Hi, we have an integrator who is building an unattended observatory on the flank of Etna, at 37.7° north. They need a robotic telescope that measures star brightness all night with nobody there. We supply the telescope and the mount that points it. They bring the pier, the computer cabinet with its backup supply, and the photometer. They have more sites lined up, so plan for five a year.

Their optician delivers the main mirror: solid glass, 813 mm across, f/1.4, 61 mm thick at the edge, 48.6 kg, with a 100 mm hole. We have to give the photometer f/8 light. It weighs 10 kg, plugs in with an 88 mm barrel, has its 1 mm aperture and its centre of weight 113 mm behind its mounting face, and needs 400 x 400 mm by 200 mm deep back there. We must follow a star for 3.5 hours either side of the meridian, between declinations -30° and +70°, slew at 2° a second, and step no coarser than 0.1 arcsecond. The shelter leaves the front end 1.3 m from the axis it tips about. The pier top is 1.6 m square with M16 anchors, and takes 450 kg without the photometer. The cabinet feeds 24 V, 12 V and 5 V, through two 17-pin M23 cables and one 8-pin M12.

It gets ash, dew and anything from -15 to 30 °C. The mirror has to be covered against ash whenever we aren't observing, shut within 10 seconds, and also shut if the computer dies. After a power cut the telescope must find its position by itself. We're a small welding and machine shop: we can't cut gears, and two fitters do all the assembly.

---

**What the sky and the site ask**

At f/8 the focal length is 8 x 813 = 6,504 mm, so the 1 mm aperture sees 32 arcseconds. The star must stay in that all night, so smoothness matters more than speed. I point one axis at the pole, so that a single steady motion follows the sky.

The tube comes to about 170 kg; with secondary, covers and photometer about 185 kg swings in declination. With a yoke of 127 kg, 312 kg turns about the polar axis. That axis rises at 37.7°, so its lower bearing takes 312 x 9.81 x sin 37.7° = 1,870 N of thrust.

**Carrying the tube without a counterweight as heavy as itself**

A tube beside the polar axis would hang at least 550 mm off it, as the mirror cell is 448 mm to its corners. That is 185 x 0.55 = 102 kg m, or 127 kg at 0.8 m. Base, tube and weight then make 390 kg and leave 60 kg for both axes. It would also have to swap sides near the meridian.

I hang the tube inside a horseshoe, 1,220 mm across. Two rollers carry its rim, and three box beams run south from it to one bearing. The tube sits 74 mm above the polar axis, and the horseshoe's bow below balances it.

The bow must therefore be light. It is a 25 mm core with windows, between two 2 mm skins. The windows remove about 12 kg m; left solid, that would put up to 12 x 9.81 x cos 37.7° x sin 60° = 81 N m on the axis, and with 9 N m of balance errors that is more than the drive can hold.

**A rim that is also the gear**

We cannot cut gears, and a bought one has play: 0.02 mm on a 610 mm radius is 7 arcseconds. I drive the bare rim by friction with a hardened 25.4 mm roller, 48 to 1. Two belt stages of 26 to 72 teeth add 7.67, in all 368 to 1. A 400-step motor at 256 microsteps moves 1,296,000 / (400 x 256 x 368) = 0.034 arcsecond.

Each roller carries about 1,670 N. Over the 24.2 mm track that is 69 N/mm, and the contact pressure is √(69 x 115,400 / (π x 12.44)) = 450 MPa. Plate begins to yield under a line contact near 1.67 times its yield stress: at 25 mm thickness 375 MPa for S235, 575 MPa for S355. So the core is S355, and the rollers are 100Cr6. The more loaded of a roller's two 6001 bearings carries about 1,110 N.

With friction of 0.1 and at least 1,400 N on the roller, the drive holds 0.1 x 1,400 x 0.61 = 85 N m. Balance errors ask about 9 N m. The motor could give 1.2 x 368 = 440 N m, so in a collision the roller slips first.

**Declination**

Two trunnions turn in sealed spherical roller bearings, as does the south end. These align themselves by half a degree, which welded frames need. Fixed pairs would demand that the whole yoke be bored in line.

A half disk behind the cell carries a 470 mm radius rim, with a window for the photometer. Its roller cannot rely on weight, because the trunnions carry the tube. It sits on a 5 mm steel leaf, stiff along the rim and soft toward it. A spring of 57 N/mm, squeezed 15 mm, gives 855 N, of which about 460 N reaches the roller. That holds 0.1 x 450 x 0.47 = 21 N m against 3 N m asked. The ratio is 284 to 1, and the step 0.045 arcsecond.

**Holding 48.6 kg of glass without bending it**

The mirror is only 26 mm thick round its hole. It lies on 27 acetal pads on nine pivoted triangles, 17.7 N each. Eighteen pads would sag (27/18)² = 2.25 times as much. A crowned acetal liner centres the glass at its hole, so collimation does not strain it.

**Light path and focus**

The secondary stands 940 mm in front of the primary's centre. The beam there is 210 / 1,150 x 813 = 148 mm, so the secondary is 160 mm. A steel truss of four legs holds it; more legs between them would stand in the way of the covers.

A linear stepper slides the secondary 10 mm each way, with 100 N against 19 N of weight. Over 45 K the steel moves only 12e-6 x 940 x 45 = 0.5 mm.

**Covering a mirror that has a truss over it**

One lid cannot pass the baffle and spokes, so four 1.5 mm aluminium petals open between the legs. Each has a 1 N m gear motor and a 2 to 1 belt: 2 N m against 0.9. A notch lets each open petal pass the horseshoe, and a sprung flap closes the notch. The relay shuts the petals when it is at rest.

**Made five at a time**

No moulds or dies pay at this volume. Frames are sawn box tube and laser-cut plate in S235, welded and painted. Seats and bolt patterns are machined after welding, and both tracks are ground last. Shafts and housings are turned or milled; drive plates and triangles are laser-cut aluminium. Bearings, belts, motors, hinges and feet are bought.

The base frame is welded for 34.5° and jacked up 3.2° on its levelling feet for this site. Slotted brackets let it swing about a degree each way on the M16 anchors.

**Cables and finding home**

The tube's cables cross the declination axis in one slack loop, and all the yoke's cables pass a gland beside the south bearing. Hall sensors read magnet strips that tell on which side home lies, so the computer can find it after a power cut. Limits block only steps away from home.

**Assembly and service**

The base goes down first, then the yoke is lowered along the polar axis and the rollers go under it. At a trial assembly each roller is set parallel to its track; dowel holes then fix that setting. The cell is filled on the bench and lifted on. Truss, secondary and weights follow, with a stow pin locking the tube.

That pin must also be in before the photometer comes off: 10 x 9.81 x 0.23 = 22.6 N m is more than the declination roller holds.

**Check against the brief**

- Five a year: not shown yet. It takes no moulds or dies, but the hours of welding, machining and fitting for one telescope must be worked out, and five times that set against the shop's year. Two fitters need a hoist for the yoke and the cell; their hours are to be tested.
- Hour travel 3.5 h each way: met, 4 h (60°).
- Declination -30° to +70°: met, -35.5° to +80°.
- Slew 2° a second: to be tested; it asks 123 rpm of the polar motor.
- Step 0.1 arcsecond: met as commanded, 0.034 and 0.045, if the cabinet's drivers give 256 microsteps. Whether friction lets such small steps through, and tracking within the aperture, are to be tested.
- f/8 at the aperture: met, 1,184 / 210 x 1.414 = 8.0.
- Photometer: met. The bore is 88 mm, the window is 460 mm wide, and the counterweights begin 208 mm behind the mounting face.
- Front end within 1.3 m: met, 1,156 mm with the focus fully out.
- Pier: met, about 1,440 x 1,240 mm with the sockets on the west side.
- Mass 450 kg: met by estimate, about 390 kg.
- Supply and plugs: the plugs are met, with two 17-pin M23 and one 8-pin M12. The supply isn't settled: the three stepper drivers must stand in the cabinet, and the integrator has yet to agree to house them.
- Shut in 10 s: met, 90° at 15° a second takes 6 s. Shut if the computer dies: the relay does it if the cabinet then drops its open signal and keeps up its 12 V for those 6 s; we must ask the integrator for both.
- Ash: missed. The covers leave 28 to 32 mm slots under the 16 mm spokes and a 13.5 mm ring round the baffle, and the baffle's own 125 mm mouth stays open. Parked 17° above the horizon, the tube catches less. Before release the covers must close slots and ring too, and the mouth, which no petal can reach, needs a lid of its own that shuts with them; whether all then shut in 10 s is to be tested. It has still to be worked out how strips can close slots and ring without catching on spokes and stays, and where the lid's drive can stand out of the light; the model has neither yet.
- Home after a power cut: to be tested; the strips tell on which side home lies.
- Dew and cold: the rolling bearings are sealed, and the boards are still to be varnished with their sockets masked, which the model doesn't show; grease and belts at -15 °C are to be tested. Nothing yet keeps dew off the two mirrors or out of the motors' plugs; whether that takes heaters and sealed plugs must be worked out before release.

Three weak spots stay open. There are no encoders, so a slip loses the count until the next homing; each axis needs one to notice it at night. There are no brakes: without power the motors' detent, about 0.068 N m, holds 25 and 19 N m against the 9 and 3 asked, so the motor's supplier must guarantee that detent. And the bare tracks need regular wiping against ash and rust, where nobody is there to do it: either wipers are added ahead of the rollers, or the integrator takes on the visits. Rim and roller press together with up to 1,670 N and can draw in a cloth and the fingertips behind it, so a fixed 3 mm steel plate closes each open side of the three roller housings. It ends 1.4 to 3.7 mm from the rim. Beside the rim the gaps are at most 6 mm, and the roller lies at least 14 mm behind the plate, where ISO 13857 asks 10 mm. A thin cloth can still slip through, so the tracks are wiped with the motors' supply off. The plates also keep ash and dew in the housings, so they come off then too, and the rollers are cleaned.

design.py (build123d, millimetres) builds the pieces and their assembly, and ends with product, the parts list, where each made piece names the folder of its shop programs. Its other words: bodies: what moves as one, the first standing still; joins: how the copies of a body hold; joints: a tree, each at 0 in the pose drawn; stops: copies that meet at the end of a range; couples: gears, screws, belts and cables; followers: pushed along until they touch; springs: their two ends; order: each copy with the way it comes from, and how far; show: about six seconds of the product at work; stands: false if it is held, hung or bolted down; mounted: what a wall, door or bench holds; carries: the load of its use; yearly: how many are made in a year; spec: the ratings, loads, sizes and flows of such a product; drives: what moves each axis; tools: tool points with their payload; harnesses: wires and cables with their ends, holds and runs, cut to length; tolerances: datums, sizes and fits that matter, by piece. Part 1 of 4:

FILE: design.py
"""+x is west, +y is south."""
from collections import namedtuple
from math import acos, asin, atan2, cos, degrees, hypot, pi, radians, sin, sqrt, tan

from build123d import *


# ---------------------------------------------------------------- drawing aids

Bar = namedtuple("Bar", "section length start end place")
Bore = namedtuple("Bore", "at along d depth tap thread ream through", defaults=(0, 0, False, True))
PITCH = {3: 0.5, 4: 0.7, 5: 0.8, 6: 1, 8: 1.25, 10: 1.5, 12: 1.75, 16: 2, 20: 2.5}
CLEARANCE = {3: 3.4, 4: 4.5, 5: 5.5, 6: 6.6, 8: 9, 10: 11, 12: 13.5}
DOWN, UP = (0, 0, -1), (0, 0, 1)
ON_BASE = (Align.CENTER, Align.CENTER, Align.MIN)
LEAD_IN = 0.5
PLATE_BREAK, SHEET_BREAK = 0.4, 0.3  # the chamfer on cut edges that a hand meets
TIGHT, SNUG = 0.02, 0.01  # the interference of a bearing ring, which also stands against a shoulder or cap
DRIVEN = 0.03  # that of a pin or bush in its reamed hole
SLIDING, END_FLOAT = 0.02, 0.2  # the play of a bearing ring that stands still, in its seat and along it
FLIP = Rot(180, 0, 0)


def polar(radius, angle):
    return radius * cos(radians(angle)), radius * sin(radians(angle))


def ring(radius, count, start=0):
    return [polar(radius, start + 360 * k / count) for k in range(count)]


def corners(x, y):
    return [(x, y), (-x, y), (-x, -y), (x, -y)]


def level(points, z):
    return [(x, y, z) for x, y in points]


def frame(origin, x, z):
    return Location(Plane(origin, x_dir=x, z_dir=z))


def point(place, x=0, y=0, z=0):
    return tuple((place * Pos(x, y, z)).position)


def way(place, x, y, z):
    return tuple((Vector(point(place, x, y, z)) - place.position).normalized())


def plain(points, d, depth, along=DOWN, through=True, ream=False):
    return [Bore(at, along, d, depth, ream=ream, through=through) for at in points]


def tapped(points, size, thread, along=DOWN, through=False):
    depth = thread if through else thread + 3 * PITCH[size]
    return [Bore(at, along, size - PITCH[size], depth, size, thread, False, through) for at in points]


def heads(place, holes, grip=0):
    """Where the screws of these holes bear, on top of what they clamp."""
    return [place * Location(Plane(Vector(h.at) - Vector(h.along) * grip, z_dir=-Vector(h.along))) for h in holes]


def drill(holes):
    """Cuts the holes into the part being built; blind ones end in the drill's point."""
    for hole in holes:
        mouth = Plane(hole.at, z_dir=hole.along)
        with Locations(mouth):
            Cylinder(hole.d / 2, hole.depth, align=ON_BASE, mode=Mode.SUBTRACT)
            if hole.tap:
                Cylinder(hole.tap / 2, hole.thread, align=ON_BASE, mode=Mode.SUBTRACT)
        if not hole.through:
            with Locations(mouth.offset(hole.depth)):
                Cone(hole.d / 2, 0, 0.3 * hole.d, align=ON_BASE, mode=Mode.SUBTRACT)


def box_tube(side, wall, r):
    return {"type": "box", "w": side, "h": side, "wall": wall, "r": r}


def flat_bar(w, h):
    return {"type": "rect", "w": w, "h": h}


def bar(section, a, b, cut_a=None, cut_b=None, up=UP):
    """Stock from a to b, its ends sawn square to the two directions given."""
    run = Vector(b) - Vector(a)
    axes = Plane(a, x_dir=run, z_dir=run.cross(Vector(up)).cross(run))
    cuts = [Vector(cut) if cut else run for cut in (cut_a, cut_b)]
    ends = [[-n.dot(side) / n.dot(axes.x_dir) for side in (axes.y_dir, axes.z_dir)] for n in cuts]
    return Bar(section, run.length, *ends, Location(axes))


def sawn(stock, holes=()):
    """A length of bar or tube along x, with its mitres and holes."""
    s, spare = stock.section, 80
    with BuildPart() as piece:
        with BuildSketch(Plane.YZ.offset(-spare)):
            if s["type"] == "box":
                RectangleRounded(s["w"], s["h"], s["r"])
                Rectangle(s["w"] - 2 * s["wall"], s["h"] - 2 * s["wall"], mode=Mode.SUBTRACT)
            elif s["type"] == "rect":
                Rectangle(s["w"], s["h"])
            else:
                Circle(s["d"] / 2)
                if s["type"] == "tube":
                    Circle(s["d"] / 2 - s["wall"], mode=Mode.SUBTRACT)
        extrude(amount=stock.length + 2 * spare)
        split(bisect_by=Plane((0, 0, 0), z_dir=(-1, *stock.start)), keep=Keep.BOTTOM)
        split(bisect_by=Plane((stock.length, 0, 0), z_dir=(-1, *stock.end)), keep=Keep.TOP)
        drill(holes)
    return piece.part


def plate(outline, thickness, holes=(), edge_break=0, sides=(UP, DOWN)):
    """A flat piece on z = 0: its outline extruded, its edge broken on these sides, then drilled."""
    with BuildPart() as piece:
        extrude(outline, amount=thickness, dir=UP)
        if edge_break:
            chamfer([edge for side in sides for edge in piece.faces().sort_by(Axis((0, 0, 0), side))[-1].outer_wire().edges()], edge_break)
        drill(holes)
    return piece.part


def stepped(start, steps, inside=False):
    """(radius, z) along steps of (diameter, end), with a lead-in on each corner that stands out."""
    out, sign = [], -1 if inside else 1
    for k, (d, end) in enumerate(steps):
        r, eased = d / 2, d / 2 - sign * LEAD_IN
        proud = [not 0 <= j < len(steps) or sign * (d - steps[j][0]) > 2 * LEAD_IN for j in (k - 1, k + 1)]
        out += [(eased, start), (r, start + LEAD_IN)] if proud[0] else [(r, start)]
        out += [(r, end - LEAD_IN), (eased, end)] if proud[1] else [(r, end)]
        start = end
    return out


def half_section(outside, inside=None, roots=()):
    inside = inside or [(0, outside[0][1]), (0, outside[-1][1])]
    with BuildSketch(Plane.XZ) as section:
        Polygon(*outside, *inside[::-1], align=None)
        for r, z, radius in roots:
            fillet(section.vertices().sort_by_distance((r, z, 0))[0], radius)
    return section.sketch


def turned(outside, inside=None, holes=(), flats=(), roots=()):
    """A round piece about z; each flat is (distance from the axis toward +x, from, to), each root (r, z, its radius)."""
    section = half_section(outside, inside, roots)
    with BuildPart() as piece:
        revolve(section, Axis.Z)
        for x, z0, z1 in flats:
            with Locations((x, 0, z0)):
                Box(10, 30, z1 - z0, align=(Align.MIN, Align.CENTER, Align.MIN), mode=Mode.SUBTRACT)
        drill(holes)
    return piece.part


def oblong(w, h, r, holes=(), d=0):
    with BuildSketch() as outline:
        RectangleRounded(w, h, r)
        if holes:
            with Locations(*holes):
                Circle(d / 2, mode=Mode.SUBTRACT)
    return outline.sketch


# ---------------------------------------------------------------- axes

LATITUDE, HOUR_ANGLE, DECLINATION = 37.7, 2, -35.5  # Mount Etna; parked low in the south
HOUR_LIMIT, DEC_NORTH, PETAL_OPEN = 60, 80, 90  # ends of travel
HOUR_TRIP, HOUR_END = 62, 93  # the polar limits are made from here to just beyond the tip stops
DEC_OVERRUN = 1.5  # from each end of the declination's travel to its buffer
AXIS_HEIGHT = 692
DEC_OFFSET = 74  # the tube hangs above the polar axis, against the weight of the horseshoe's bow
POLAR = Pos(0, 0, AXIS_HEIGHT) * Rot(90 - LATITUDE, 0, 0)  # z to the pole
YOKE = POLAR * Rot(0, 0, HOUR_ANGLE)
TUBE = YOKE * Pos(0, DEC_OFFSET, 0) * Rot(90 + DECLINATION, 0, 0)  # z out of the back of the cell

# ---------------------------------------------------------------- yoke sizes

# The horseshoe is a welded steel box: a core between two skins. The core's own ground edge is the track, and bears the rollers' 450 MPa
SHOE_R, SHOE_T, SKIN_T, SHOE_SOUTH = 610, 25, 2, -70
SHOE_NORTH = SHOE_SOUTH + SHOE_T + 2 * SKIN_T
THROAT_R, THROAT_RISE, GAP_HALF = 474, 70, 396
TRACK_SEAM, THROAT_SEAM = 8, 3  # the skins' welds lie so far inside the core's edges
# Windows in the core make the bow light enough for the tube to balance it; ribs lie under the bolts, at these angles from the keel
TRACK_BAND, THROAT_BAND, WINDOW_TOP, WINDOW_R, RIB_W, RIBS = 28, 15, -30, 8, 20, (10, 32.3, 50, 68)
BEAM = 76
BASE_TUBE, YOKE_TUBE, KEEL_TUBE = [box_tube(BEAM, wall, 4) for wall in (8, 10, 5)]
VENT = 4  # vents each tube that is welded shut
BEAM_ROOT, BEAM_TIP, BEAM_RISE = 528, 68, 17
END_PLATE, END_T, END_BOLTS = (96, 82), 12, corners(35, 29)  # bolts each beam to the horseshoe
DISK_R, DISK_T, DISK_SOUTH = 125, 20, -850
BEAM_NORTH, BEAM_SOUTH = SHOE_SOUTH - END_T, DISK_SOUTH + DISK_T
BEAM_SLOPE = degrees(atan2(BEAM_ROOT - BEAM_TIP, BEAM_NORTH - BEAM_SOUTH))
YOKE_BEAMS = [bar(YOKE_TUBE, (s * BEAM_ROOT, BEAM_RISE, BEAM_NORTH), (s * BEAM_TIP, BEAM_RISE, BEAM_SOUTH), UP, UP, (0, s, 0)) for s in (1, -1)]
YOKE_BEAM_HOLES = plain([(80, -BEAM / 2, 0)], VENT, YOKE_TUBE["wall"], (0, 1, 0))
KEEL = bar(KEEL_TUBE, (0, -BEAM_ROOT, BEAM_NORTH), (0, -BEAM_TIP, BEAM_SOUTH), UP, UP)
END_DOWEL, DOWEL = (-16, 21), 6  # locates the horseshoe on both side beams
END_HOLES = tapped(level(END_BOLTS, END_T), 8, END_T, through=True) + plain([(*END_DOWEL, END_T)], DOWEL - DRIVEN, END_T, ream=True)
PAD_T, PAD, PAD_CENTRE, KEEL_PLATE = 3, (104, 150), (530, 50), (90, 102)
SIDE_BOLTS = [(BEAM_ROOT + x, BEAM_RISE + y) for x, y in END_BOLTS if x > 0 or y < 0]
KEEL_BOLTS = [(y, x) for x, y in END_BOLTS]
BALANCE, BALANCE_T, BALANCE_BOLTS = (250, 102), 10, [(-100, 0), (100, 0)]
BALANCE_AT = [Pos(s * 182, -472) * Rot(0, 0, s * 23) for s in (1, -1)]
TRIM, TRIM_T = 44, 20
TRIM_AT = [Rot(0, 0, a) * Pos(r, 0) for r, a in ((558, 36), (520, 270 - RIBS[2]))]
TRIM_HOLES = plain([(0, 0, TRIM_T)], CLEARANCE[6], TRIM_T)
STOP_T, STOP_LENGTH, STOP_CENTRE, STOP_SCREWS, STOP_BUFFER = 6, 84, 448, (-34, -18), 31  # a buffer at each tip keeps it on the rollers
STOP_HOLES = plain([(x, 0, STOP_T) for x in STOP_SCREWS], CLEARANCE[5], STOP_T) + tapped([(STOP_BUFFER, 0, STOP_T)], 4, STOP_T, through=True)
CABLE_WAY, GLAND_THREAD, GLAND_LENGTH, GLAND_BORE = (50, 87), (25, 1.5), 24, 16  # M25 cable gland, before its seal is squeezed

# Both axes turn in sealed spherical roller bearings BS2-2206, which align themselves by half a degree
AXIS_BEARING, INNER_SHOULDER, OUTER_SHOULDER = (30, 62, 25), 37, 55

# The two rollers take the yoke's tilting moment, with 1670 N each; the south bearing is left 1870 N of thrust and 150 N across
# South bearing: a seal 48 x 62 x 8 keeps the rain out of its housing
SOUTH_SEAL, SOUTH_FACE = (48, 62, 8), -931
STUB_SCREWS, STUB_FLANGE, STUB_PILOT, STUB_SEAT = ring(35, 4, 45), 12, 25, 40
STUB_STEPS = [(STUB_PILOT - 0.04, 0), (90, STUB_FLANGE), (SOUTH_SEAL[0], STUB_SEAT - 1.5), (INNER_SHOULDER, STUB_SEAT),
              (AXIS_BEARING[0] - SLIDING, STUB_SEAT + AXIS_BEARING[2])]  # a push fit; the weight holds it on its shoulder
STUB = stepped(-6, STUB_STEPS)
STUB_HOLES = plain(level(STUB_SCREWS, STUB_FLANGE), CLEARANCE[8], STUB_FLANGE)
DISK_PILOT, DISK_HOLES = plain([(0, 0, 0)], STUB_PILOT, DISK_T, UP, ream=True), tapped(level(STUB_SCREWS, 0), 8, DISK_T, UP, True)
GLAND_HOLE = [Bore((*CABLE_WAY, 0), UP, GLAND_THREAD[0] - GLAND_THREAD[1], DISK_T, GLAND_THREAD[0], DISK_T)]
CUP_FLOOR, CUP_SEAT, CUP_TOP, CUP_PILOT, CUP_SCREWS = 8, 16, 50, 16, corners(15, 15)
CUP = stepped(-5, [(CUP_PILOT - 0.04, 0), (88, CUP_TOP)])
CUP_BORE = ([(0, -5), (0, CUP_FLOOR), (OUTER_SHOULDER / 2, CUP_FLOOR)]
            + stepped(CUP_FLOOR, [(OUTER_SHOULDER, CUP_SEAT), (AXIS_BEARING[1] - TIGHT, CUP_TOP)], True)[2:])
CUP_HOLES = plain(level(CUP_SCREWS, 0), CLEARANCE[6], CUP_FLOOR, UP)

# Declination bearings: each is pressed on its trunnion, and its block slides over it
CELL_HALF, BLOCK_IN = 448, 481
BLOCK_LENGTH, BLOCK_WIDTH, BLOCK_TOP, BLOCK_FOOT = 64, 88, 37, SHOE_NORTH + PAD_T
BLOCK_HEIGHT, BLOCK_BORE, DEC_BEARING_AT = BLOCK_TOP - BLOCK_FOOT, 41, 3
BLOCK_SEAT = AXIS_BEARING[1] + SLIDING
BLOCK_SCREWS, BLOCK_DOWELS = [(x, y) for x in (13, 49) for y in (-37, 37)], [(50, -22), (50, 22)]
BLOCK_SCREW_HOLES = plain(level(BLOCK_SCREWS, BLOCK_TOP), 7, BLOCK_HEIGHT)
BLOCK_DOWEL_HOLES = plain(level(BLOCK_DOWELS, BLOCK_FOOT), DOWEL + 0.03, 10, UP, through=False, ream=True)
BLOCK_JACK_HOLE = tapped([(BLOCK_LENGTH, 0, 0)], 10, BLOCK_LENGTH - BLOCK_BORE, (-1, 0, 0), True)
BLOCK_AT = [Pos(0, DEC_OFFSET) * Rot(0, 0, a) * Pos(BLOCK_IN, 0) for a in (0, 180)]
JOURNAL = BLOCK_IN + DEC_BEARING_AT - CELL_HALF
TRUNNION_END, TRUNNION_PILOT, TRUNNION_SEAT, TRUNNION_COLLAR = JOURNAL + AXIS_BEARING[2], 40, 26, 31
TRUNNION_STEPS = [(TRUNNION_PILOT - 0.04, 0), (70, TRUNNION_COLLAR), (INNER_SHOULDER, JOURNAL), (AXIS_BEARING[0] + SNUG, TRUNNION_END)]
TRUNNION = stepped(-8, TRUNNION_STEPS)
TRUNNION_BORE = [(CLEARANCE[12] / 2, -8), (CLEARANCE[12] / 2, TRUNNION_SEAT), (10, TRUNNION_SEAT), (10, TRUNNION_END)]
# A set screw is run up by hand against this disc and locked: it takes up the end play, and leaves the horseshoe unstrained
THRUST_T = 10
THRUST = stepped(0, [(AXIS_BEARING[1] - 0.1, THRUST_T)])
THRUST_BORE = [(OUTER_SHOULDER / 2, 0), (OUTER_SHOULDER / 2, 2), (0, 2), (0, THRUST_T)]

# ---------------------------------------------------------------- base sizes

FRAME_LATITUDE = 34.5  # the frame is welded for this latitude; on a level pier it is jacked up to the site's, on taller north brackets
RAKE = LATITUDE - FRAME_LATITUDE
NORTH_HALF, NORTH_TOP, NORTH_BACK, NORTH_CAP_T = 700, -620, -110, 5
NORTH_MID = (NORTH_TOP - BEAM / 2, NORTH_BACK + BEAM / 2)
FRAME = POLAR * Pos(0, NORTH_TOP - BEAM, NORTH_BACK) * Rot(FRAME_LATITUDE - 90, 0, 0)  # on the north beam's lowest edge
NORTH_BEAM = bar(BASE_TUBE, (-NORTH_HALF, *NORTH_MID), (NORTH_HALF, *NORTH_MID))
NORTH_BEAM_HOLES = plain([(NORTH_HALF, 0, -BEAM / 2)], VENT, BASE_TUBE["wall"], UP)
SPLAY, SIDE_ROOT, SIDE_RUN, NOSE_DEPTH = 28, 647, 1128, 48
NORTH_CUT = (0, *polar(1, 180 - FRAME_LATITUDE))
SIDE_START = BEAM / 2 * tan(radians(FRAME_LATITUDE))


def side_x(y):
    return SIDE_ROOT - y * tan(radians(SPLAY))


WEST_BEAM, EAST_BEAM = [bar(BASE_TUBE, (s * side_x(SIDE_START), SIDE_START, BEAM / 2), (s * side_x(SIDE_RUN), SIDE_RUN, BEAM / 2), NORTH_CUT,
                            (0, 1, 0)) for s in (1, -1)]
NOSE_Y = SIDE_RUN + NOSE_DEPTH / 2
NOSE_HALF = side_x(NOSE_Y) + BEAM / 2 / cos(radians(SPLAY))
NOSE = bar(flat_bar(NOSE_DEPTH, BEAM), (-NOSE_HALF, NOSE_Y, BEAM / 2), (NOSE_HALF, NOSE_Y, BEAM / 2), (*polar(1, 180 - SPLAY), 0),
           (*polar(1, SPLAY), 0))
NOSE_HOLES = plain([(NOSE_HALF, 0, -BEAM / 2)], 21, 36, UP, through=False) + tapped([(NOSE_HALF, 0, BEAM / 2)], 20, 40, through=True)
LEVEL_AT = 214  # each north levelling screw stands on its bracket
BRACKET_T, BRACKET_W, BRACKET_R, BRACKET_FOOT, BRACKET_SLOT, BRACKET_BOLT_DROP = 6, 64, 8, 148, (23, 9), 20
BRACKET_BOLTS = [(212, -12), (1042, -6)]  # along and above the side beam's centre line
BRACKET_LEAN = degrees(asin(sin(radians(SPLAY)) * sin(radians(RAKE))))
BRACKET_HEIGHTS = [round(point(FRAME * WEST_BEAM.place, x, -BEAM / 2, z)[2] + BRACKET_BOLT_DROP) for x, z in BRACKET_BOLTS]
# The slots for the M16 pier anchors lie square to their beams, so the base swings a degree each way about its south apex
ANCHOR_AT, ANCHOR_SLOT = 110, (52, 18)


def bracket_holes(side):
    return tapped([(x, -side * BEAM / 2, z) for x, z in BRACKET_BOLTS], 8, BASE_TUBE["wall"], (0, side, 0), True)


def side_beam_holes(side):
    """One pass of the tap threads both walls for the levelling screw."""
    return bracket_holes(side) + tapped([(LEVEL_AT, 0, BEAM / 2)], 16, BEAM, through=True)


CHEEK_T, CHEEK_IN, CHEEK_TOP = 6, 57, 102
CHEEK_TOE = (NORTH_BACK - SOUTH_FACE + BEAM * sin(radians(FRAME_LATITUDE))) / cos(radians(FRAME_LATITUDE))
SEAT_PLATE_T, SEAT_PLATE_SPAN = 12, (-28, 76)  # carries the south bearing between the cheeks
SEAT_PLATE_HOLES = (plain([(0, 0, SEAT_PLATE_T)], CUP_PILOT, SEAT_PLATE_T, ream=True)
                    + tapped(level(CUP_SCREWS, SEAT_PLATE_T), 6, SEAT_PLATE_T, through=True))
TIE_BAR_D, TIE_BAR_SPAN, TIE_BAR_RISE, TIE_BAR_R = 5, 84, 16, 6
Socket = namedtuple("Socket", "kind d mouth")
DRIVE_SOCKET, SIGNAL_SOCKET = Socket("M23 17", 23, 22), Socket("M12 8", 16, 16)
SOCKET_PLATE, SOCKET_PLATE_T, SOCKETS, SIGNAL_AT = (104, 72), 4, [(4, 17), (4, -17)], (36, 0)
SOCKET_PLATE_AT = FRAME * WEST_BEAM.place * frame((60, -BEAM / 2 - SOCKET_PLATE[0] / 2, 0), (0, -1, 0), (1, 0, 0))

# ---------------------------------------------------------------- drive sizes

# A drive's frame lies on its roller, at the inner face of its plate: z toward the pulleys, y toward the driven rim.
ROLLER_D, ROLLER_SHOULDER, ROLLER_ROOT, ROLLER_TRACK, RIM_R = 25.4, 16, 0.8, (-73, -11), 470
ROLLER_BEARING, LAY_BEARING = (12, 28, 8), (10, 19, 5)  # ball bearings 6001 and 6800, greased and sealed against ash and dew
HOUSING_LENGTH, HOUSING_TOP, HOUSING_FLOOR, CAP_SCREWS = 84, 20, -14.5, corners(13, 13)
POST_LEAN, POST_SHIFT, POST_CAP_T = 45, 20, 12
POLAR_SEAT, POLAR_HALF, POLAR_SLOT = 25, 31, (-72, -36)  # two bearings in one block
DEC_SEAT, DEC_HALF, DEC_SLOT = 20, 27, (-65, -19)
ROLLER_R = ROLLER_D / 2 - 0.03  # pressed to its rim by the weight or the spring, where it really gives 0.003
ROLLER_OUT = sqrt((SHOE_R + ROLLER_R) ** 2 - POST_SHIFT ** 2)
POLAR_UNIT, IDLE_UNIT = [POLAR * Rot(0, 0, s * POST_LEAN) * Pos(s * POST_SHIFT, -ROLLER_OUT, NORTH_BACK) * Rot(0, 180, 0) for s in (1, -1)]
POST_TOP = ROLLER_OUT + POLAR_SEAT + POST_CAP_T
POST_FOOT = (POST_SHIFT * sin(radians(POST_LEAN)) - NORTH_TOP) / cos(radians(POST_LEAN))
POSTS = [bar(BASE_TUBE, *[point(Rot(0, 0, s * POST_LEAN), s * POST_SHIFT, -r, NORTH_MID[1]) for r in (POST_TOP, POST_FOOT)], None, (0, 1, 0),
             (0, 0, s)) for s in (1, -1)]
PLATE_STAYS = (22, 54)  # below the post's top
DRIVE_POST_VENT, IDLER_POST_VENT = [plain([(150, 0, s * BEAM / 2)], VENT, BASE_TUBE["wall"], (0, 0, -s)) for s in (-1, 1)]
DRIVE_POST_HOLES = tapped([(x, 0, -BEAM / 2) for x in PLATE_STAYS], 6, BASE_TUBE["wall"], UP, True)
# Each roller is set parallel to its track with a dial gauge, in the play of its bolts; then two dowels are reamed in
HOUSING_BOLTS, HOUSING_DOWELS, HOUSING_DOWEL_DEPTH = [(-23, -20), (23, -20)], [(-23, -8), (23, -8)], 8
POST_CAP_HOLES = tapped([(x, -z - BEAM / 2, POST_CAP_T) for x, z in HOUSING_BOLTS], 8, POST_CAP_T, through=True)
POST_CAP_DOWEL_HOLES = plain([(x, -z - BEAM / 2, POST_CAP_T) for x, z in HOUSING_DOWELS], DOWEL - DRIVEN, HOUSING_DOWEL_DEPTH + 1, through=False,
                             ream=True)
CAP_THREADS = [tapped(level(CAP_SCREWS, z), 4, 10, along) for z, along in ((0, DOWN), (-HOUSING_LENGTH, UP))]
POLAR_HOUSING_HOLES = plain([(x, HOUSING_TOP, z) for x, z in HOUSING_BOLTS], CLEARANCE[8], HOUSING_TOP + POLAR_SEAT, (0, -1, 0))
POLAR_DOWEL_HOLES = plain([(x, HOUSING_TOP, z) for x, z in HOUSING_DOWELS], DOWEL + SNUG, HOUSING_TOP + POLAR_SEAT, (0, -1, 0), ream=True)
LEAF_SCREWS = corners(21, 32)
DEC_HOUSING_HOLES = tapped([(x, -DEC_SEAT, y - HOUSING_LENGTH / 2) for x, y in LEAF_SCREWS], 5, 9, (0, 1, 0))
# A plate on each open side of a housing keeps fingers from the nip, 1.4 to 3.7 from the rim; the polar ones also meet the tip stops' buffers
GUARD_T, GUARD_H, GUARD_SINK, POLAR_GUARD_REACH, DEC_GUARD_REACH = 3, 28, 4.5, 24, 32
POLAR_GUARD_AT, DEC_GUARD_AT = [[frame((s * half, y, sum(slot) / 2), (0, 0, -s), (s, 0, 0)) for s, y in zip((1, -1), heights)]
                                for half, slot, heights in ((POLAR_HALF, POLAR_SLOT, (1.5, 1.5)), (DEC_HALF, DEC_SLOT, (0, 3.5)))]
POLAR_GUARD_HOLES, DEC_GUARD_HOLES = [[hole for at in places for hole in tapped([point(at, x) for x in (-reach, reach)], 4, 6, way(at, *DOWN))]
                                      for places, reach in ((POLAR_GUARD_AT, POLAR_GUARD_REACH), (DEC_GUARD_AT, DEC_GUARD_REACH))]
CAP_D, CAP_T, NOSE_CAP_T, CAP_RECESS = 48, 6, 30, 24
CAP, NOSE_CAP = stepped(0, [(CAP_D, CAP_T)]), stepped(0, [(CAP_D, NOSE_CAP_T), (20, NOSE_CAP_T + 6)])
CAP_HOLES = plain(level(CAP_SCREWS, CAP_T), CLEARANCE[4], CAP_T)
NOSE_CAP_SEAT, NOSE_CAP_SINK = NOSE_CAP_T - 6, 8


def cap_bore(outside):
    return [(CAP_RECESS / 2, 0), (CAP_RECESS / 2, 2), (0, 2), (0, outside[-1][1])]


DRIVE_T = 6
XL_PITCH, BELT_W, BELT_T, PULLEY_W, PULLEY_HUB = 5.08, 9.5, 1.2, 11, 8  # XL belts, 3/8 in wide
PINION_TEETH, WHEEL_TEETH = 26, 72  # twice: 7.67 to 1
MOTOR_SPAN, ROLLER_SPAN, MOTOR_REACH = 150.3, 137.2, 148  # the spans of belts 220XL and 210XL
MOTOR_SWING = degrees(acos((ROLLER_SPAN ** 2 + MOTOR_REACH ** 2 - MOTOR_SPAN ** 2) / (2 * ROLLER_SPAN * MOTOR_REACH)))
FIRST_BELT = DRIVE_T + 8
SECOND_BELT = FIRST_BELT + PULLEY_W + PULLEY_HUB + 1
AXLE_END = SECOND_BELT + PULLEY_W  # both bearings lie under the belts, clear of the set screws
LAY_END = AXLE_END + 1 + PULLEY_HUB
ROLLER_END, ROLLER_TAIL, FLAT = SECOND_BELT + PULLEY_W, 9.5, 0.5
ROLLER_START = END_FLOAT - HOUSING_LENGTH
ROLLER_STEPS = [(ROLLER_BEARING[0] + SNUG, ROLLER_START + ROLLER_BEARING[2]), (ROLLER_SHOULDER, ROLLER_TRACK[0]), (ROLLER_D, ROLLER_TRACK[1]),
                (ROLLER_SHOULDER, -ROLLER_BEARING[2]), (ROLLER_BEARING[0] + SNUG, 0)]
ROLLER_ROOTS = [(ROLLER_SHOULDER / 2, z, ROLLER_ROOT) for z in ROLLER_TRACK]
DRIVE_ROLLER_STEPS = ROLLER_STEPS + [(ROLLER_TAIL - 0.02, ROLLER_END)]
ROLLER_FLAT = (ROLLER_TAIL / 2 - FLAT, SECOND_BELT - PULLEY_HUB, SECOND_BELT)
SLEEVE_D = 25  # joins the two lay pulleys, and turns on a fixed axle
SLEEVE = stepped(FIRST_BELT, [(SLEEVE_D - 0.04, LAY_END)])
SLEEVE_BORE = stepped(FIRST_BELT, [(LAY_BEARING[1] - SNUG, FIRST_BELT + LAY_BEARING[2]), (17, AXLE_END - LAY_BEARING[2]),
                                   (LAY_BEARING[1] - SNUG, LAY_END)], True)
SLEEVE_FLAT = (SLEEVE_D / 2 - FLAT, FIRST_BELT, LAY_END)
AXLE = stepped(DRIVE_T, [(22, FIRST_BELT - 1.5), (12, FIRST_BELT), (LAY_BEARING[0] - SLIDING, AXLE_END + END_FLOAT)])
AXLE_HOLES = tapped([(0, 0, DRIVE_T)], 6, 12, UP) + tapped([(0, 0, AXLE_END + END_FLOAT)], 6, 12)
AXLE_BLOCK, AXLE_BLOCK_T = (36, 22), 15
AXLE_BLOCK_HOLES = plain([(0, 0, AXLE_BLOCK_T)], CLEARANCE[6], AXLE_BLOCK_T)
NEMA_SIDE, NEMA_BOLTS, NEMA_PILOT, NEMA_SHAFT, STEPPER_R, STEPPER_LENGTH = 57, corners(23.57, 23.57), 38.1, 6.35, 28, 76  # NEMA 23
NEMA_SHAFT_LENGTH, STEPPER_SOCKET = 21, (34, 0, 10 - STEPPER_LENGTH)
TAKE_UP = 3  # slot travel for belt tension

LEAF_T, LEAF_PAD_T, LEAF_PAD, LEAF_PAD_AT, LEAF_BOLTS = 5, 12, (90, 50), 195, [(-28, 0), (28, 0)]  # stiff along the rim, soft toward it
LEAF_DOWELS = [(-14, -17), (14, 17)]
LEAF_PAD_HOLES = tapped(level(LEAF_BOLTS, LEAF_PAD_T), 8, LEAF_PAD_T, through=True)
LEAF_PAD_DOWEL_HOLES = plain(level(LEAF_DOWELS, LEAF_PAD_T), DOWEL - DRIVEN, LEAF_PAD_T, ream=True)
KEEL_DROP = DEC_SEAT + LEAF_T + LEAF_PAD_T
DEC_ON_KEEL = point(KEEL.place.inverse(), 0, DEC_OFFSET, 0)
DEC_RISE = DEC_ON_KEEL[2] - BEAM / 2 - KEEL_DROP
DEC_AHEAD = sqrt((RIM_R + ROLLER_R) ** 2 - DEC_RISE ** 2)
ROLLER_ON_KEEL = DEC_ON_KEEL[0] - DEC_AHEAD
KEEL_TOP = YOKE * KEEL.place * Pos(ROLLER_ON_KEEL, 0, BEAM / 2)
DEC_UNIT = KEEL_TOP * frame((0, -HOUSING_LENGTH / 2, KEEL_DROP), (1, 0, 0), (0, -1, 0))
# A coil spring inside the keel loads the declination roller with about 500 N
SPRING_AT, SPRING_D, SPRING_WIRE, SPRING_COILS, SPRING_FREE, SPRING_FITTED = 48, 24, 4.2, 7, 65, 50
SPRING_FOOT = LEAF_PAD_T - SPRING_FITTED
SPRING_SEAT = stepped(-10, [(SPRING_D, 0), (SPRING_D - 2 * SPRING_WIRE - 0.6, 14)])
SPRING_SEAT_BORE = [(5.1, -10), (5.1, -4), (0, -4), (0, 14)]
CATCH_AT, CATCH_PLAY = 80, 0.5  # a screw's head stands just over the arm, and takes the spring when the rim is away
JACK_BOSS, JACK_BOSS_T = 32, 12
JACK_BOSS_HOLES = tapped([(0, 0, JACK_BOSS_T)], 10, JACK_BOSS_T, through=True)
KEEL_HOLES = (plain([(ROLLER_ON_KEEL + SPRING_AT, 0, BEAM / 2)], SPRING_D + 1, KEEL_TUBE["wall"])
              + plain([(ROLLER_ON_KEEL + SPRING_AT, 0, -BEAM / 2)], CLEARANCE[10], KEEL_TUBE["wall"], UP)
              + tapped([(ROLLER_ON_KEEL + CATCH_AT, 0, BEAM / 2)], 5, KEEL_TUBE["wall"], through=True))

# Each sensor board reads two tracks of magnets. A strip on the inner one reaches from home to one stop, and so tells on which side home lies;
# those on the outer one keep the limit made from each end of the travel to its stop
SENSOR_BOARD, BOARD_T, SENSOR_SCREWS, SENSOR_SPACER, TRACK, LIMIT_PAIR = (40, 18), 1.6, [(-15, 0), (15, 0)], 30, 4.5, 3
BOARD_CORNER, SENSOR_NETS = 1, ("+5V", "GND", "HOME", "LIMIT_A", "LIMIT_B")
POLAR_TRACK, DEC_TRACK, POLAR_SENSOR_ANGLE, DEC_SENSOR_ANGLE = 593, 450, -5, 4
MAGNET_D, MAGNET_H, MAGNET_SUNK, STRIP_W, STRIP_T = 5, 6, 3, 6, 3  # south poles out: 30 mT or more at the sensors, which need 18
Drive = namedtuple("Drive", "place lay motor sensor")
POLAR_DRIVE = Drive(POLAR_UNIT, polar(ROLLER_SPAN, -55), polar(MOTOR_REACH, -55 - MOTOR_SWING),
                    Pos(POST_SHIFT, ROLLER_OUT) * Rot(0, 0, -POLAR_SENSOR_ANGLE) * Pos(0, -POLAR_TRACK))
DEC_DRIVE = Drive(DEC_UNIT, polar(ROLLER_SPAN, -157), polar(MOTOR_REACH, -157 + MOTOR_SWING),
                  Pos(DEC_AHEAD, DEC_RISE) * Rot(0, 0, DEC_SENSOR_ANGLE) * Pos(0, -DEC_TRACK))
DRIVES = (POLAR_DRIVE, DEC_DRIVE)
POLAR_HOME, DEC_HOME = POST_LEAN - 90 + POLAR_SENSOR_ANGLE, 90 + BEAM_SLOPE + DEC_SENSOR_ANGLE  # round the horseshoe and the web
DEC_STOPS = (DECLINATION - DEC_OVERRUN, DEC_NORTH + DEC_OVERRUN)
DEC_MAGNETS = [polar(DEC_TRACK + TRACK, DEC_HOME - a) for a in DEC_STOPS]

# ---------------------------------------------------------------- cell sizes

CELL_BACK, SIDE_W, SIDE_H, POST_T, POST_W, POST_FRONT = 100, 25, 50, 38, 102, -52
CELL_MID, CELL_FRONT = CELL_BACK - SIDE_H / 2, CELL_BACK - SIDE_H
SIDE_OUT = (CELL_HALF + POST_W / 2) / sqrt(2)
SIDE_IN, SIDE_MID = SIDE_OUT - SIDE_W, SIDE_OUT - SIDE_W / 2
SIDE_HALF = SIDE_MID - POST_W / sqrt(2)
QUARTERS = [(1, 1), (-1, 1), (-1, -1), (1, -1)]
QUADRANTS = [TUBE * Rot(0, 0, a) for a in (0, 90, 180, 270)]


def flank(quarter, s=0):
    """On a long side of the cell, s toward its top or bottom corner: x outward, y toward the back."""
    i, j = quarter
    return TUBE * frame((-i * s / sqrt(2), j * s / sqrt(2), 0), (i, j, 0), (j, -i, 0))


def hinge_line(quarter, at, s=0):
    """Parallel to that side through at (outward, back): z toward the top or bottom corner, x toward the back."""
    i, j = quarter
    return flank(quarter, s) * frame((*at, 0), (0, 1, 0), (0, 0, -i * j))


# Four petals cover the mirror, each turned by a gear motor and a belt
HINGE, HINGE_PLATE_AT, STRUT_AT, HINGE_PLATE_T, HINGE_EYE, STRUT_EYE = (410, -57.5), 177, 158, 10, 11, 8
PETAL_SPAN, PETAL_MOTOR_OUT, PETAL_TEETH = 144.5, 393, (12, 24)  # the span of belt 150XL
PETAL_MOTOR = (PETAL_MOTOR_OUT, HINGE[1] + sqrt(PETAL_SPAN ** 2 - (HINGE[0] - PETAL_MOTOR_OUT) ** 2))
PETAL_BELT = HINGE_PLATE_AT + HINGE_PLATE_T + 2
GEARBOX, GEARBOX_T, GEARBOX_SCREWS, GEAR_SHAFT, GEAR_MOTOR_LENGTH = 48, 22, corners(18, 18), 6, 82
TOE_T, TOE_SCREWS, STRUT_FOOT, STRUT_SCREWS = 14, (-6, 6), 14, (72, 88)
BUSH = (8, 10, 14)  # bore, seat and flange
EYE_HOLE = plain([(*HINGE, HINGE_PLATE_T)], BUSH[1], HINGE_PLATE_T, ream=True)
MOTOR_PLATE_TOE = plain([(SIDE_MID + x, CELL_BACK + TOE_T, HINGE_PLATE_T / 2) for x in TOE_SCREWS], CLEARANCE[4], TOE_T, (0, -1, 0))
GEARBOX_HOLE = 4.5  # oversize: the motor shifts to tension its belt
GEARBOX_HOLES = plain([(PETAL_MOTOR[0] + x, PETAL_MOTOR[1] + y, HINGE_PLATE_T) for x, y in GEARBOX_SCREWS], GEARBOX_HOLE, HINGE_PLATE_T)
MOTOR_PLATE_HOLES = EYE_HOLE + MOTOR_PLATE_TOE + GEARBOX_HOLES
STRUT_FOOT_HOLES = plain([(SIDE_OUT + STRUT_FOOT, y, HINGE_PLATE_T / 2) for y in STRUT_SCREWS], CLEARANCE[4], STRUT_FOOT, (-1, 0, 0))
ROD_D, ROD_INSET, ROD_END, ROD_FLAT, PETAL_SCREWS = 10, 1.3, PETAL_BELT + PULLEY_W + PULLEY_HUB, 4, (-135, -45, 45, 135)
ROD_START = -STRUT_AT - HINGE_PLATE_T - 6
ROD = stepped(ROD_START, [(BUSH[0] - 0.04, ROD_INSET - STRUT_AT), (ROD_D, HINGE_PLATE_AT - ROD_INSET), (BUSH[0] - 0.04, ROD_END)])
ROD_FLATS = [(ROD_FLAT, -155, 165), (BUSH[0] / 2 - FLAT, ROD_END - PULLEY_HUB, ROD_END)]
ROD_HOLES = tapped([(ROD_FLAT, 0, s) for s in PETAL_SCREWS], 3, ROD_FLAT + ROD_D / 2, (-1, 0, 0), True)
SHEET_T, PETAL_EDGE, PETAL_REACH, PETAL_THROAT = 1.5, 14, 405, 80
PETAL_NOTCH = [(195, PETAL_EDGE), (285, 108), (392, 134)]  # lets the open petal pass the horseshoe
# A tab of each shut petal lies on a buffer beside the corner post, and holds the petal 4 above the glass
REST, REST_AT, PETAL_TAB, BUFFER_H = (28, 20), (65, 420), 10, 12
REST_HOLES = tapped([(0, 0, STOP_T)], 4, STOP_T, through=True)
# A flap on a spring hinge closes each notch; its finger slides on the petal's edge, which lifts it out of the light
PETAL_FRONT, FLAP_GAP, FLAP_AXIS = HINGE[1] + ROD_FLAT, 2, 402
FINGER_AT, FINGER_W, FINGER_HEEL, FINGER_STEP, FINGER_END = 307, 10, 80, 113, 195
FINGER_H, FINGER_TIP, FINGER_TAPER, FINGER_SCREWS = 8, 2, 20, (86, 103)  # deep and stiff; its tip tapers to pass the horseshoe's throat
FINGER_HOLES = tapped([(s, SHEET_T, FINGER_W / 2) for s in FINGER_SCREWS], 3, FINGER_H - SHEET_T, (0, 1, 0), True)
FLAP_HINGE_AT, FLAP_HINGE, HINGE_LEAF_T, KNUCKLE_R, HINGE_SCREWS = 86, (19, 64), 1.5, 3, [(12, -20), (12, 20)]
CARRIER_T, CARRIER_SPAN = 3, (408, 424)  # holds two hinges, and is clamped under the truss foot
CARRIER_HOLES = tapped([(FLAP_AXIS + x, s * FLAP_HINGE_AT + y, 0) for s in (1, -1) for x, y in HINGE_SCREWS], 3, CARRIER_T, UP, True)
CELL_SIDES = {hand: bar(flat_bar(SIDE_W, SIDE_H), (SIDE_MID, CELL_MID, hand * SIDE_HALF), (SIDE_MID, CELL_MID, -hand * SIDE_HALF), (1, 0, -hand),
                        (1, 0, hand), (0, 1, 0)) for hand in (1, -1)}


def cell_side_holes(hand):
    return (tapped([(SIDE_HALF + HINGE_PLATE_AT + HINGE_PLATE_T / 2, y, SIDE_H / 2) for y in TOE_SCREWS], 4, 10)
            + tapped([(SIDE_HALF - STRUT_AT - HINGE_PLATE_T / 2, -hand * SIDE_W / 2, y - CELL_MID) for y in STRUT_SCREWS], 4, 10, (0, hand, 0)))


FOOT_BOLTS, FOOT_T, SHIM_T = [(0, -33), (0, 33)], 10, 12
POST_MID = CELL_HALF - POST_T / 2
FINDER_RISE, FINDER_D, FINDER_RINGS, FINDER_RING_T, FINDER_RING, FINDER_FOOT, FINDER_SCREWS = 57, 54, (-20, 30), 10, (66, 80), 8, (-45, 45)
CORNER_FOOT_HOLES = tapped(level(FOOT_BOLTS, POST_FRONT), 8, 15, UP)
BOTTOM_POST_T = 45  # thicker, against the weight of the finder
BOTTOM_POST_OUT = (BOTTOM_POST_T - POST_T) / 2
BOTTOM_FOOT_HOLES = tapped([(x - BOTTOM_POST_OUT, y, POST_FRONT) for x, y in FOOT_BOLTS], 8, 15, UP)
CORNER_FINDER_HOLES = tapped([(POST_T / 2, y, z) for z in FINDER_RINGS for y in FINDER_SCREWS], 4, 10, (-1, 0, 0))
TRUNNION_FOOT_HOLES = tapped(level(FOOT_BOLTS, POST_FRONT + CARRIER_T), 8, 15, UP)
PILOT_DEPTH = 9
TRUNNION_THREAD = tapped([(POST_T / 2 - PILOT_DEPTH, 0, 0)], 12, POST_T - PILOT_DEPTH, (-1, 0, 0), True)
FINDER_FOOT_HOLES = plain([(x, FINDER_FOOT - FINDER_RISE, FINDER_RING_T / 2) for x in FINDER_SCREWS], CLEARANCE[4], FINDER_FOOT, (0, -1, 0))
FINDER_AIM_HOLES = [tapped([(*polar(FINDER_RING[1] / 2, a), FINDER_RING_T / 2)], 4, 9, (*polar(-1, a), 0), True)[0] for a in (90, 210, 330)]
CROSS_IN, CROSS_TUBE = 272, box_tube(SIDE_W, 3, 2) | {"h": SIDE_H}  # hollow, as it lies to one side
CROSS_HALF = SIDE_IN * sqrt(2) - CROSS_IN - SIDE_W / 2
CROSS_BAR = bar(CROSS_TUBE, (CROSS_IN + SIDE_W / 2, -CROSS_HALF, CELL_MID), (CROSS_IN + SIDE_W / 2, CROSS_HALF, CELL_MID), (1, -1, 0), (1, 1, 0))
COVER_BOARD, COVER_BOARD_SCREWS, COVER_SPACER = (96, 44), corners(43, 17), 12
COVER_NETS = ("+12V", "0V", "OPEN", "LAMP")
CROSS_BAR_WAYS, CROSS_BAR_HOLES = [plain([(CROSS_HALF + x, face, y) for x, y in COVER_BOARD_SCREWS], d, CROSS_TUBE["wall"], (0, -1, 0))
                                   for face, d in ((SIDE_W / 2, 6.5), (CROSS_TUBE["wall"] - SIDE_W / 2, CLEARANCE[3]))]
COVER_BOARD_AT = TUBE * frame((CROSS_IN + SIDE_W + COVER_SPACER, 0, CELL_MID), (0, 1, 0), (1, 0, 0))
SOCKET_TAB = 32
SOCKET_TAB_AT = TUBE * frame((CROSS_IN + SIDE_W / 2, -60, CELL_BACK + SOCKET_TAB / 2), (0, 1, 0), (1, 0, 0))

HUB_D, HUB_FRONT, HUB_FLOOR, HUB_BACK, LIGHT_WAY, HUB_SCREWS = 100, 40, 48, 117, 62, ring(39, 6)
HUB = stepped(HUB_FRONT, [(HUB_D, HUB_BACK)])
HUB_STEPS = [(LIGHT_WAY + 6, HUB_FLOOR), (88, HUB_BACK)]
HUB_WALL = (HUB_D - HUB_STEPS[1][0]) / 2
HUB_BORE = stepped(HUB_FRONT, HUB_STEPS, True)
HUB_BORE[2:4] = [(HUB_STEPS[0][0] / 2, HUB_FLOOR)]  # nothing enters the pilot from the floor
HUB_HOLES = plain(level(HUB_SCREWS, HUB_FRONT), CLEARANCE[5], HUB_FLOOR - HUB_FRONT, UP)
HUB_CLAMPS, DOG_SCREW, DOG_POINT = (66, 108), (6, 16), (4, 3)
HUB_CLAMP_HOLES = [tapped([(*polar(HUB_D / 2, a), z)], DOG_SCREW[0], HUB_WALL + 1, (*polar(-1, a), 0), True)[0]
                   for z in HUB_CLAMPS for a in (60, 180, 300)]
ARM_ANGLES, RAIL_T, RAIL_OFF = (0, 120, 240), 6, 21
ARMS = [TUBE * Rot(0, 0, a) for a in ARM_ANGLES]
RAIL_ROOT = sqrt((HUB_D / 2) ** 2 - RAIL_OFF ** 2)


def rail(side, reach, skew):
    end = (reach - side * RAIL_OFF * sin(radians(skew))) / cos(radians(skew))
    return bar(flat_bar(RAIL_T, SIDE_H), (RAIL_ROOT, side * RAIL_OFF, CELL_MID), (end, side * RAIL_OFF, CELL_MID), (RAIL_ROOT, side * RAIL_OFF, 0),
               (*polar(1, skew), 0), (0, 0, side))


ARM_SKEW = 135 - ARM_ANGLES[1]
WEST_RAILS = [rail(s, CROSS_IN, 0) for s in (1, -1)]
SHORT_RAILS = [rail(s, SIDE_IN, s * ARM_SKEW) for s in (1, -1)]
LONG_RAILS = [rail(-s, SIDE_IN, s * ARM_SKEW) for s in (1, -1)]
PIVOT_T, BRIDGE_T, BRIDGE_W, PIVOT_R, INNER_BRIDGE_R = 25, 10, 2 * RAIL_OFF - RAIL_T, 220, 146
PIVOT_BRIDGE, INNER_BRIDGE = [bar(flat_bar(BRIDGE_W, t), (r - before, 0, CELL_BACK - t / 2), (r + after, 0, CELL_BACK - t / 2))
                              for t, r, before, after in ((PIVOT_T, PIVOT_R, 35, 45), (BRIDGE_T, INNER_BRIDGE_R, 20, 20))]
PIVOT_AT, GUIDE_OFF, GUIDE_LENGTH = PIVOT_R - PIVOT_BRIDGE.place.position.X, 32, 50  # a pin keeps each rocker from turning
PIVOT_BRIDGE_HOLES = (tapped([(PIVOT_AT, 0, PIVOT_T / 2)], 12, PIVOT_T, through=True)
                      + plain([(PIVOT_AT + GUIDE_OFF, 0, -PIVOT_T / 2)], DOWEL - DRIVEN, 16, UP, through=False, ream=True))
INNER_BRIDGE_HOLES = plain([(INNER_BRIDGE.length / 2, 0, BRIDGE_T / 2)], 12, BRIDGE_T)

RIM_W, RIM_STOCK, RIM_T, RIM_ARC, WEB_T, WEB_WINDOW = 38, 12, 8, 146, 6, (230, 344)
WEB = TUBE * frame((-WEB_T / 2, 0, 0), (0, 1, 0), (1, 0, 0))
GUSSET_T, GUSSET_REACH = 4, 260
SLAB, SLAB_T, SLAB_AT, SLAB_BOLTS, SLABS = (240, 90), 20, 370, [(-52, 0), (52, 0)], 2  # on each side of the web
TRIM_SLAB_T, TRIM_SLABS = 5, (1, 4)  # east and west: each sets the tube's balance by 3 N m
STACKS = [SLABS * SLAB_T + count * TRIM_SLAB_T for count in TRIM_SLABS]
WEB_EYE = (310, 300)

# A horn on the keel reaches under the rim. Its two buffers meet lugs on the web at the ends of the travel, and its pin locks the parked tube
HORN_ANGLE, HORN_R, HORN_T, HORN_HALF, HORN_NOSE, HORN_FOOT, HORN_SCREWS = 105, 447, 25, 11, (7, 29), 10, (113, 153)
HORN_BUFFER, LUG, LUG_T = 15, 20, 10
PLUNGER_THREAD, PLUNGER_PIN, PLUNGER_STROKE, PLUNGER_LENGTH = (12, 1.5), 6, 9, HORN_NOSE[1] - HORN_NOSE[0]
HORN_FOOT_HOLES = plain([(x, BEAM / 2 + HORN_FOOT, HORN_T / 2) for x in HORN_SCREWS], CLEARANCE[8], HORN_FOOT, (0, -1, 0))

HORN_PLUNGER_HOLE = [Bore((0, HORN_NOSE[1], HORN_T / 2), (0, -1, 0), PLUNGER_THREAD[0] - PLUNGER_THREAD[1], PLUNGER_LENGTH, PLUNGER_THREAD[0],
                          PLUNGER_LENGTH)]
HORN_BUFFER_HOLES = [Bore((0, HORN_BUFFER, z), along, 4 - PITCH[4], HORN_T / 2, 4, 6) for z, along in ((HORN_T, DOWN), (0, UP))]


def under_horn(declination):
    """The spot of the web's east face that lies under the horn at this declination: x outward, z into the web."""
    return WEB * Rot(0, 0, HORN_ANGLE - declination) * Pos(HORN_R, 0)


HORN = under_horn(DECLINATION) * frame((0, -HORN_T / 2, WEB_T / 2), (1, 0, 0), (0, 1, 0))  # y east, from the middle of the web
KEEL_HORN_HOLES = tapped([point((YOKE * KEEL.place).inverse() * HORN, x, BEAM / 2, HORN_T / 2) for x in HORN_SCREWS], 8, KEEL_TUBE["wall"],
                         (0, -1, 0), True)

# Mirror and its 27-point flotation
MIRROR_D, MIRROR_BACK, MIRROR_T, MIRROR_CURVE, MIRROR_HOLE = 813, 13, 61, 2300, 100
MIRROR_LAND, MIRROR_BEVEL, CORK_T, RETAINER_D, RETAINER_T, RETAINER_SCREWS = -13, 16, 2, 124, 5, ring(40, 3, 30)
RETAINER_AIR = 1  # the retainer only catches the mirror: collimation has this much room under its cork
EDGE_PAD, EDGE_PAD_T = (20, 44), 1  # guards the mirror's edge from each post as it is lowered in, and then stands 2.5 clear
SPIGOT_D, SPIGOT_FRONT, SPIGOT_FLANGE = 92, MIRROR_LAND - RETAINER_AIR - CORK_T, 26
SPIGOT = stepped(SPIGOT_FRONT, [(SPIGOT_D - 0.05, MIRROR_BACK), (MIRROR_HOLE - 3, SPIGOT_FLANGE), (140, HUB_FRONT),
                                (HUB_STEPS[0][0] - 0.1, HUB_FRONT + 4)])
LINER_CROWN = (-9, -3)  # this band alone centres the glass, near the plane of its weight, and lets it tilt
LINER = [(MIRROR_HOLE / 2 - 1.5, SPIGOT_FRONT), *[(MIRROR_HOLE / 2 - 0.1, z) for z in LINER_CROWN], (MIRROR_HOLE / 2 - 1.5, MIRROR_BACK)]
LINER_BORE = stepped(SPIGOT_FRONT, [(SPIGOT_D, MIRROR_BACK)], True)
SPIGOT_BORE = stepped(SPIGOT_FRONT, [(LIGHT_WAY, HUB_FRONT + 4)], True)
SPIGOT_BACK_HOLES, SPIGOT_FRONT_HOLES = tapped(level(HUB_SCREWS, HUB_FRONT), 5, 14), tapped(level(RETAINER_SCREWS, SPIGOT_FRONT), 5, 13, UP)
TRIANGLE_T, TRIANGLE_FRONT, TRIANGLE_R, TRIANGLE_SPREAD, INNER_TRIANGLE_R, PAD_INSET = 10, 18, 303, 35, 166, 0.76
OUTER_TRIANGLE, INNER_TRIANGLE = [(-124, 0), (62, -106), (62, 106)], [(164, 0), (-82, 84), (-82, -84)]
BALL_JOINT = (6, 14, 6)  # spherical plain bearing GE6
BALL_SEAT, BALL_SEAT_DEPTH, BALL_SHOULDER = BALL_JOINT[1] - TIGHT, 5, 12  # the mirror's weight goes through this shoulder
PAD_SPIGOT = 6
MIRROR_PAD = stepped(MIRROR_BACK - TRIANGLE_FRONT, [(18, 0), (PAD_SPIGOT + 0.08, 5)])  # its spigot is knurled
ROCKER_T, ROCKER_W, ROCKER_FRONT, KEEPER_D, KEEPER_OFF = 10, 12, 36, 4, 24
ROCKER_ENDS = [(x - PIVOT_R, y) for x, y in (polar(TRIANGLE_R, TRIANGLE_SPREAD), polar(TRIANGLE_R, -TRIANGLE_SPREAD), (INNER_TRIANGLE_R, 0))]
KEEPERS = [(x * (1 - KEEPER_OFF / hypot(x, y)), y * (1 - KEEPER_OFF / hypot(x, y))) for x, y in ROCKER_ENDS]
ROCKER_HOLES = (plain([(GUIDE_OFF, 0, ROCKER_T)], CLEARANCE[DOWEL], ROCKER_T) + tapped(level(ROCKER_ENDS, ROCKER_T), 6, ROCKER_T, through=True)
                + plain(level(KEEPERS, ROCKER_T), KEEPER_D - DRIVEN, ROCKER_T, ream=True))
KEEPER_ANGLE = 180 + degrees(atan2(ROCKER_ENDS[0][1], ROCKER_ENDS[0][0])) - TRIANGLE_SPREAD
COLLAR_T = ROCKER_FRONT - TRIANGLE_FRONT - TRIANGLE_T
COLLAR, COLLAR_BORE = [(4, 0), (10, 3), (10, COLLAR_T - 2), (8, COLLAR_T)], [(3.1, 0), (3.1, COLLAR_T)]
COLLIMATOR_TIP, COLLIMATOR_THREAD, COLLIMATOR_SLOT = ROCKER_FRONT + ROCKER_T, 23, (2, 3)
COLLIMATOR_END = CELL_BACK - 9  # a hollow screw behind it locks it, and lets the screwdriver through
COLLIMATOR = stepped(COLLIMATOR_TIP, [(9.5, COLLIMATOR_END - COLLIMATOR_THREAD), (12, COLLIMATOR_END)])
COLLIMATOR_HOLES = tapped([(0, 0, COLLIMATOR_TIP)], 6, 12, UP)


def pad_points(triangle):
    return [(x * PAD_INSET, y * PAD_INSET) for x, y in triangle]


def triangle_holes(triangle, keepers):
    return (plain(level(pad_points(triangle), 0), PAD_SPIGOT, 6.5, UP, through=False, ream=True)
            + plain(level([polar(KEEPER_OFF, a) for a in keepers], TRIANGLE_T), KEEPER_D + 1, TRIANGLE_T))


OUTER_TRIANGLE_HOLES, INNER_TRIANGLE_HOLES = triangle_holes(OUTER_TRIANGLE, (KEEPER_ANGLE, -KEEPER_ANGLE)), triangle_holes(INNER_TRIANGLE, (0,))

# ---------------------------------------------------------------- truss sizes

LEG_SIDE, LEG_FOOT, LEG_TOP = 25, (427, POST_FRONT - SHIM_T - FOOT_T), (130, -1076)
LEG_LEAN = degrees(atan2(LEG_FOOT[0] - LEG_TOP[0], LEG_FOOT[1] - LEG_TOP[1]))
LEG_FACE = (cos(radians(LEG_LEAN)), 0, -sin(radians(LEG_LEAN)))
BAFFLE_D, BAFFLE_MOUTH, BAFFLE_SPAN, HOOP_D, HOOP_T, SPOKE, STAY_D = 133, 125, (-66, -568), 149, 20, 16, 12
HOOPS = (LEG_FOOT[1] - SPOKE / 2, -490)
RADIAL = (1, 0, 0)


def on_leg(z):
    """The point of a leg's inner face at this height."""
    return LEG_FOOT[0] - LEG_SIDE / 2 / cos(radians(LEG_LEAN)) + (z - LEG_FOOT[1]) * tan(radians(LEG_LEAN)), 0, z


LEG = bar(box_tube(LEG_SIDE, 3, 2), (LEG_FOOT[0], 0, LEG_FOOT[1]), (LEG_TOP[0], 0, LEG_TOP[1]), UP, UP, (0, 1, 0))
LEG_HOLES = plain([(200, -LEG_SIDE / 2, 0)], VENT, LEG.section["wall"], (0, 1, 0))
BAFFLE, BAFFLE_BORE = stepped(BAFFLE_SPAN[1], [(BAFFLE_D, BAFFLE_SPAN[0])]), stepped(BAFFLE_SPAN[1], [(BAFFLE_MOUTH, BAFFLE_SPAN[0])], True)
HOOP = bar({"type": "tube", "d": HOOP_D, "wall": (HOOP_D - BAFFLE_D) / 2}, (0, 0, -HOOP_T / 2), (0, 0, HOOP_T / 2), up=(0, 1, 0))
LOWER_SPOKE, UPPER_SPOKE = [bar(flat_bar(SPOKE, SPOKE), (HOOP_D / 2, 0, z), on_leg(z), None, LEG_FACE, (0, 1, 0)) for z in HOOPS]
LOWER_STAY = bar({"type": "round", "d": STAY_D}, (378, 0, HOOPS[0] - SPOKE / 2), (BAFFLE_D / 2, 0, HOOPS[1] + 22), UP, RADIAL, (0, 1, 0))
UPPER_STAY = bar({"type": "round", "d": STAY_D}, (BAFFLE_D / 2, 0, HOOPS[1] - 25), on_leg(-760), RADIAL, LEG_FACE, (0, 1, 0))
SPIDER_D, SPIDER_SPAN, VANE_T, VANE_TAIL = 30, (-1010, -1066), 6, -800
SPIDER_HUB = bar({"type": "tube", "d": SPIDER_D, "wall": 6}, (0, 0, SPIDER_SPAN[0]), (0, 0, SPIDER_SPAN[1]), up=(0, 1, 0))
TOP_PAD, TOP_PAD_T, TOP_SCREW_OUT = 32, 12, 7
TOP_PAD_HOLES = tapped([(TOP_SCREW_OUT, 0, TOP_PAD_T)], 8, TOP_PAD_T, through=True)

# ---------------------------------------------------------------- secondary sizes

# The secondary hangs under the spider on a shaft, which a linear stepper on the four top pads slides in the spider's hub
# The f/1.4 primary and the secondary give f/8. The beam is 149 across at the secondary,
# 100 in the baffle's 125 mouth and 31 in the sleeve's 62.
FOCUS_AT, FOCUS_TRAVEL, FOCUS_BEARING = (HUB_BACK + WEB_WINDOW[1]) / 2, 10, (12, 19, 28)  # linear ball bearings KH1228
SPIDER_BORE = plain([(0, 0, 0)], FOCUS_BEARING[1] - TIGHT, SPIDER_HUB.length, RADIAL, ream=True)
TILT_AT = SPIDER_SPAN[0] + FOCUS_TRAVEL + 2
TOP_END = TUBE * Pos(0, 0, TILT_AT) * FLIP  # on the tilt plate, z to the sky
TOP_PLATE_T, TILT_GAP, TILT_D, SECONDARY_CELL_D = 8, 5, 120, 192  # the cell's rim keeps the sky out of the baffle over the whole focus travel
PUSH_SCREWS, PULL_SCREWS = ring(40, 3, 15), ring(52, 3, 15)  # each pair sets the tilt and locks it; a key reaches them between the vanes
SECONDARY_D, SECONDARY_T, SECONDARY_HOLE, SECONDARY_LAND, CORK_SQUEEZE = 160, 22, 20, 36, 0.2
SECONDARY_SEAT = TILT_AT + 2 * TOP_PLATE_T + TILT_GAP
SECONDARY_FACE = SECONDARY_SEAT + CORK_T - CORK_SQUEEZE + SECONDARY_T
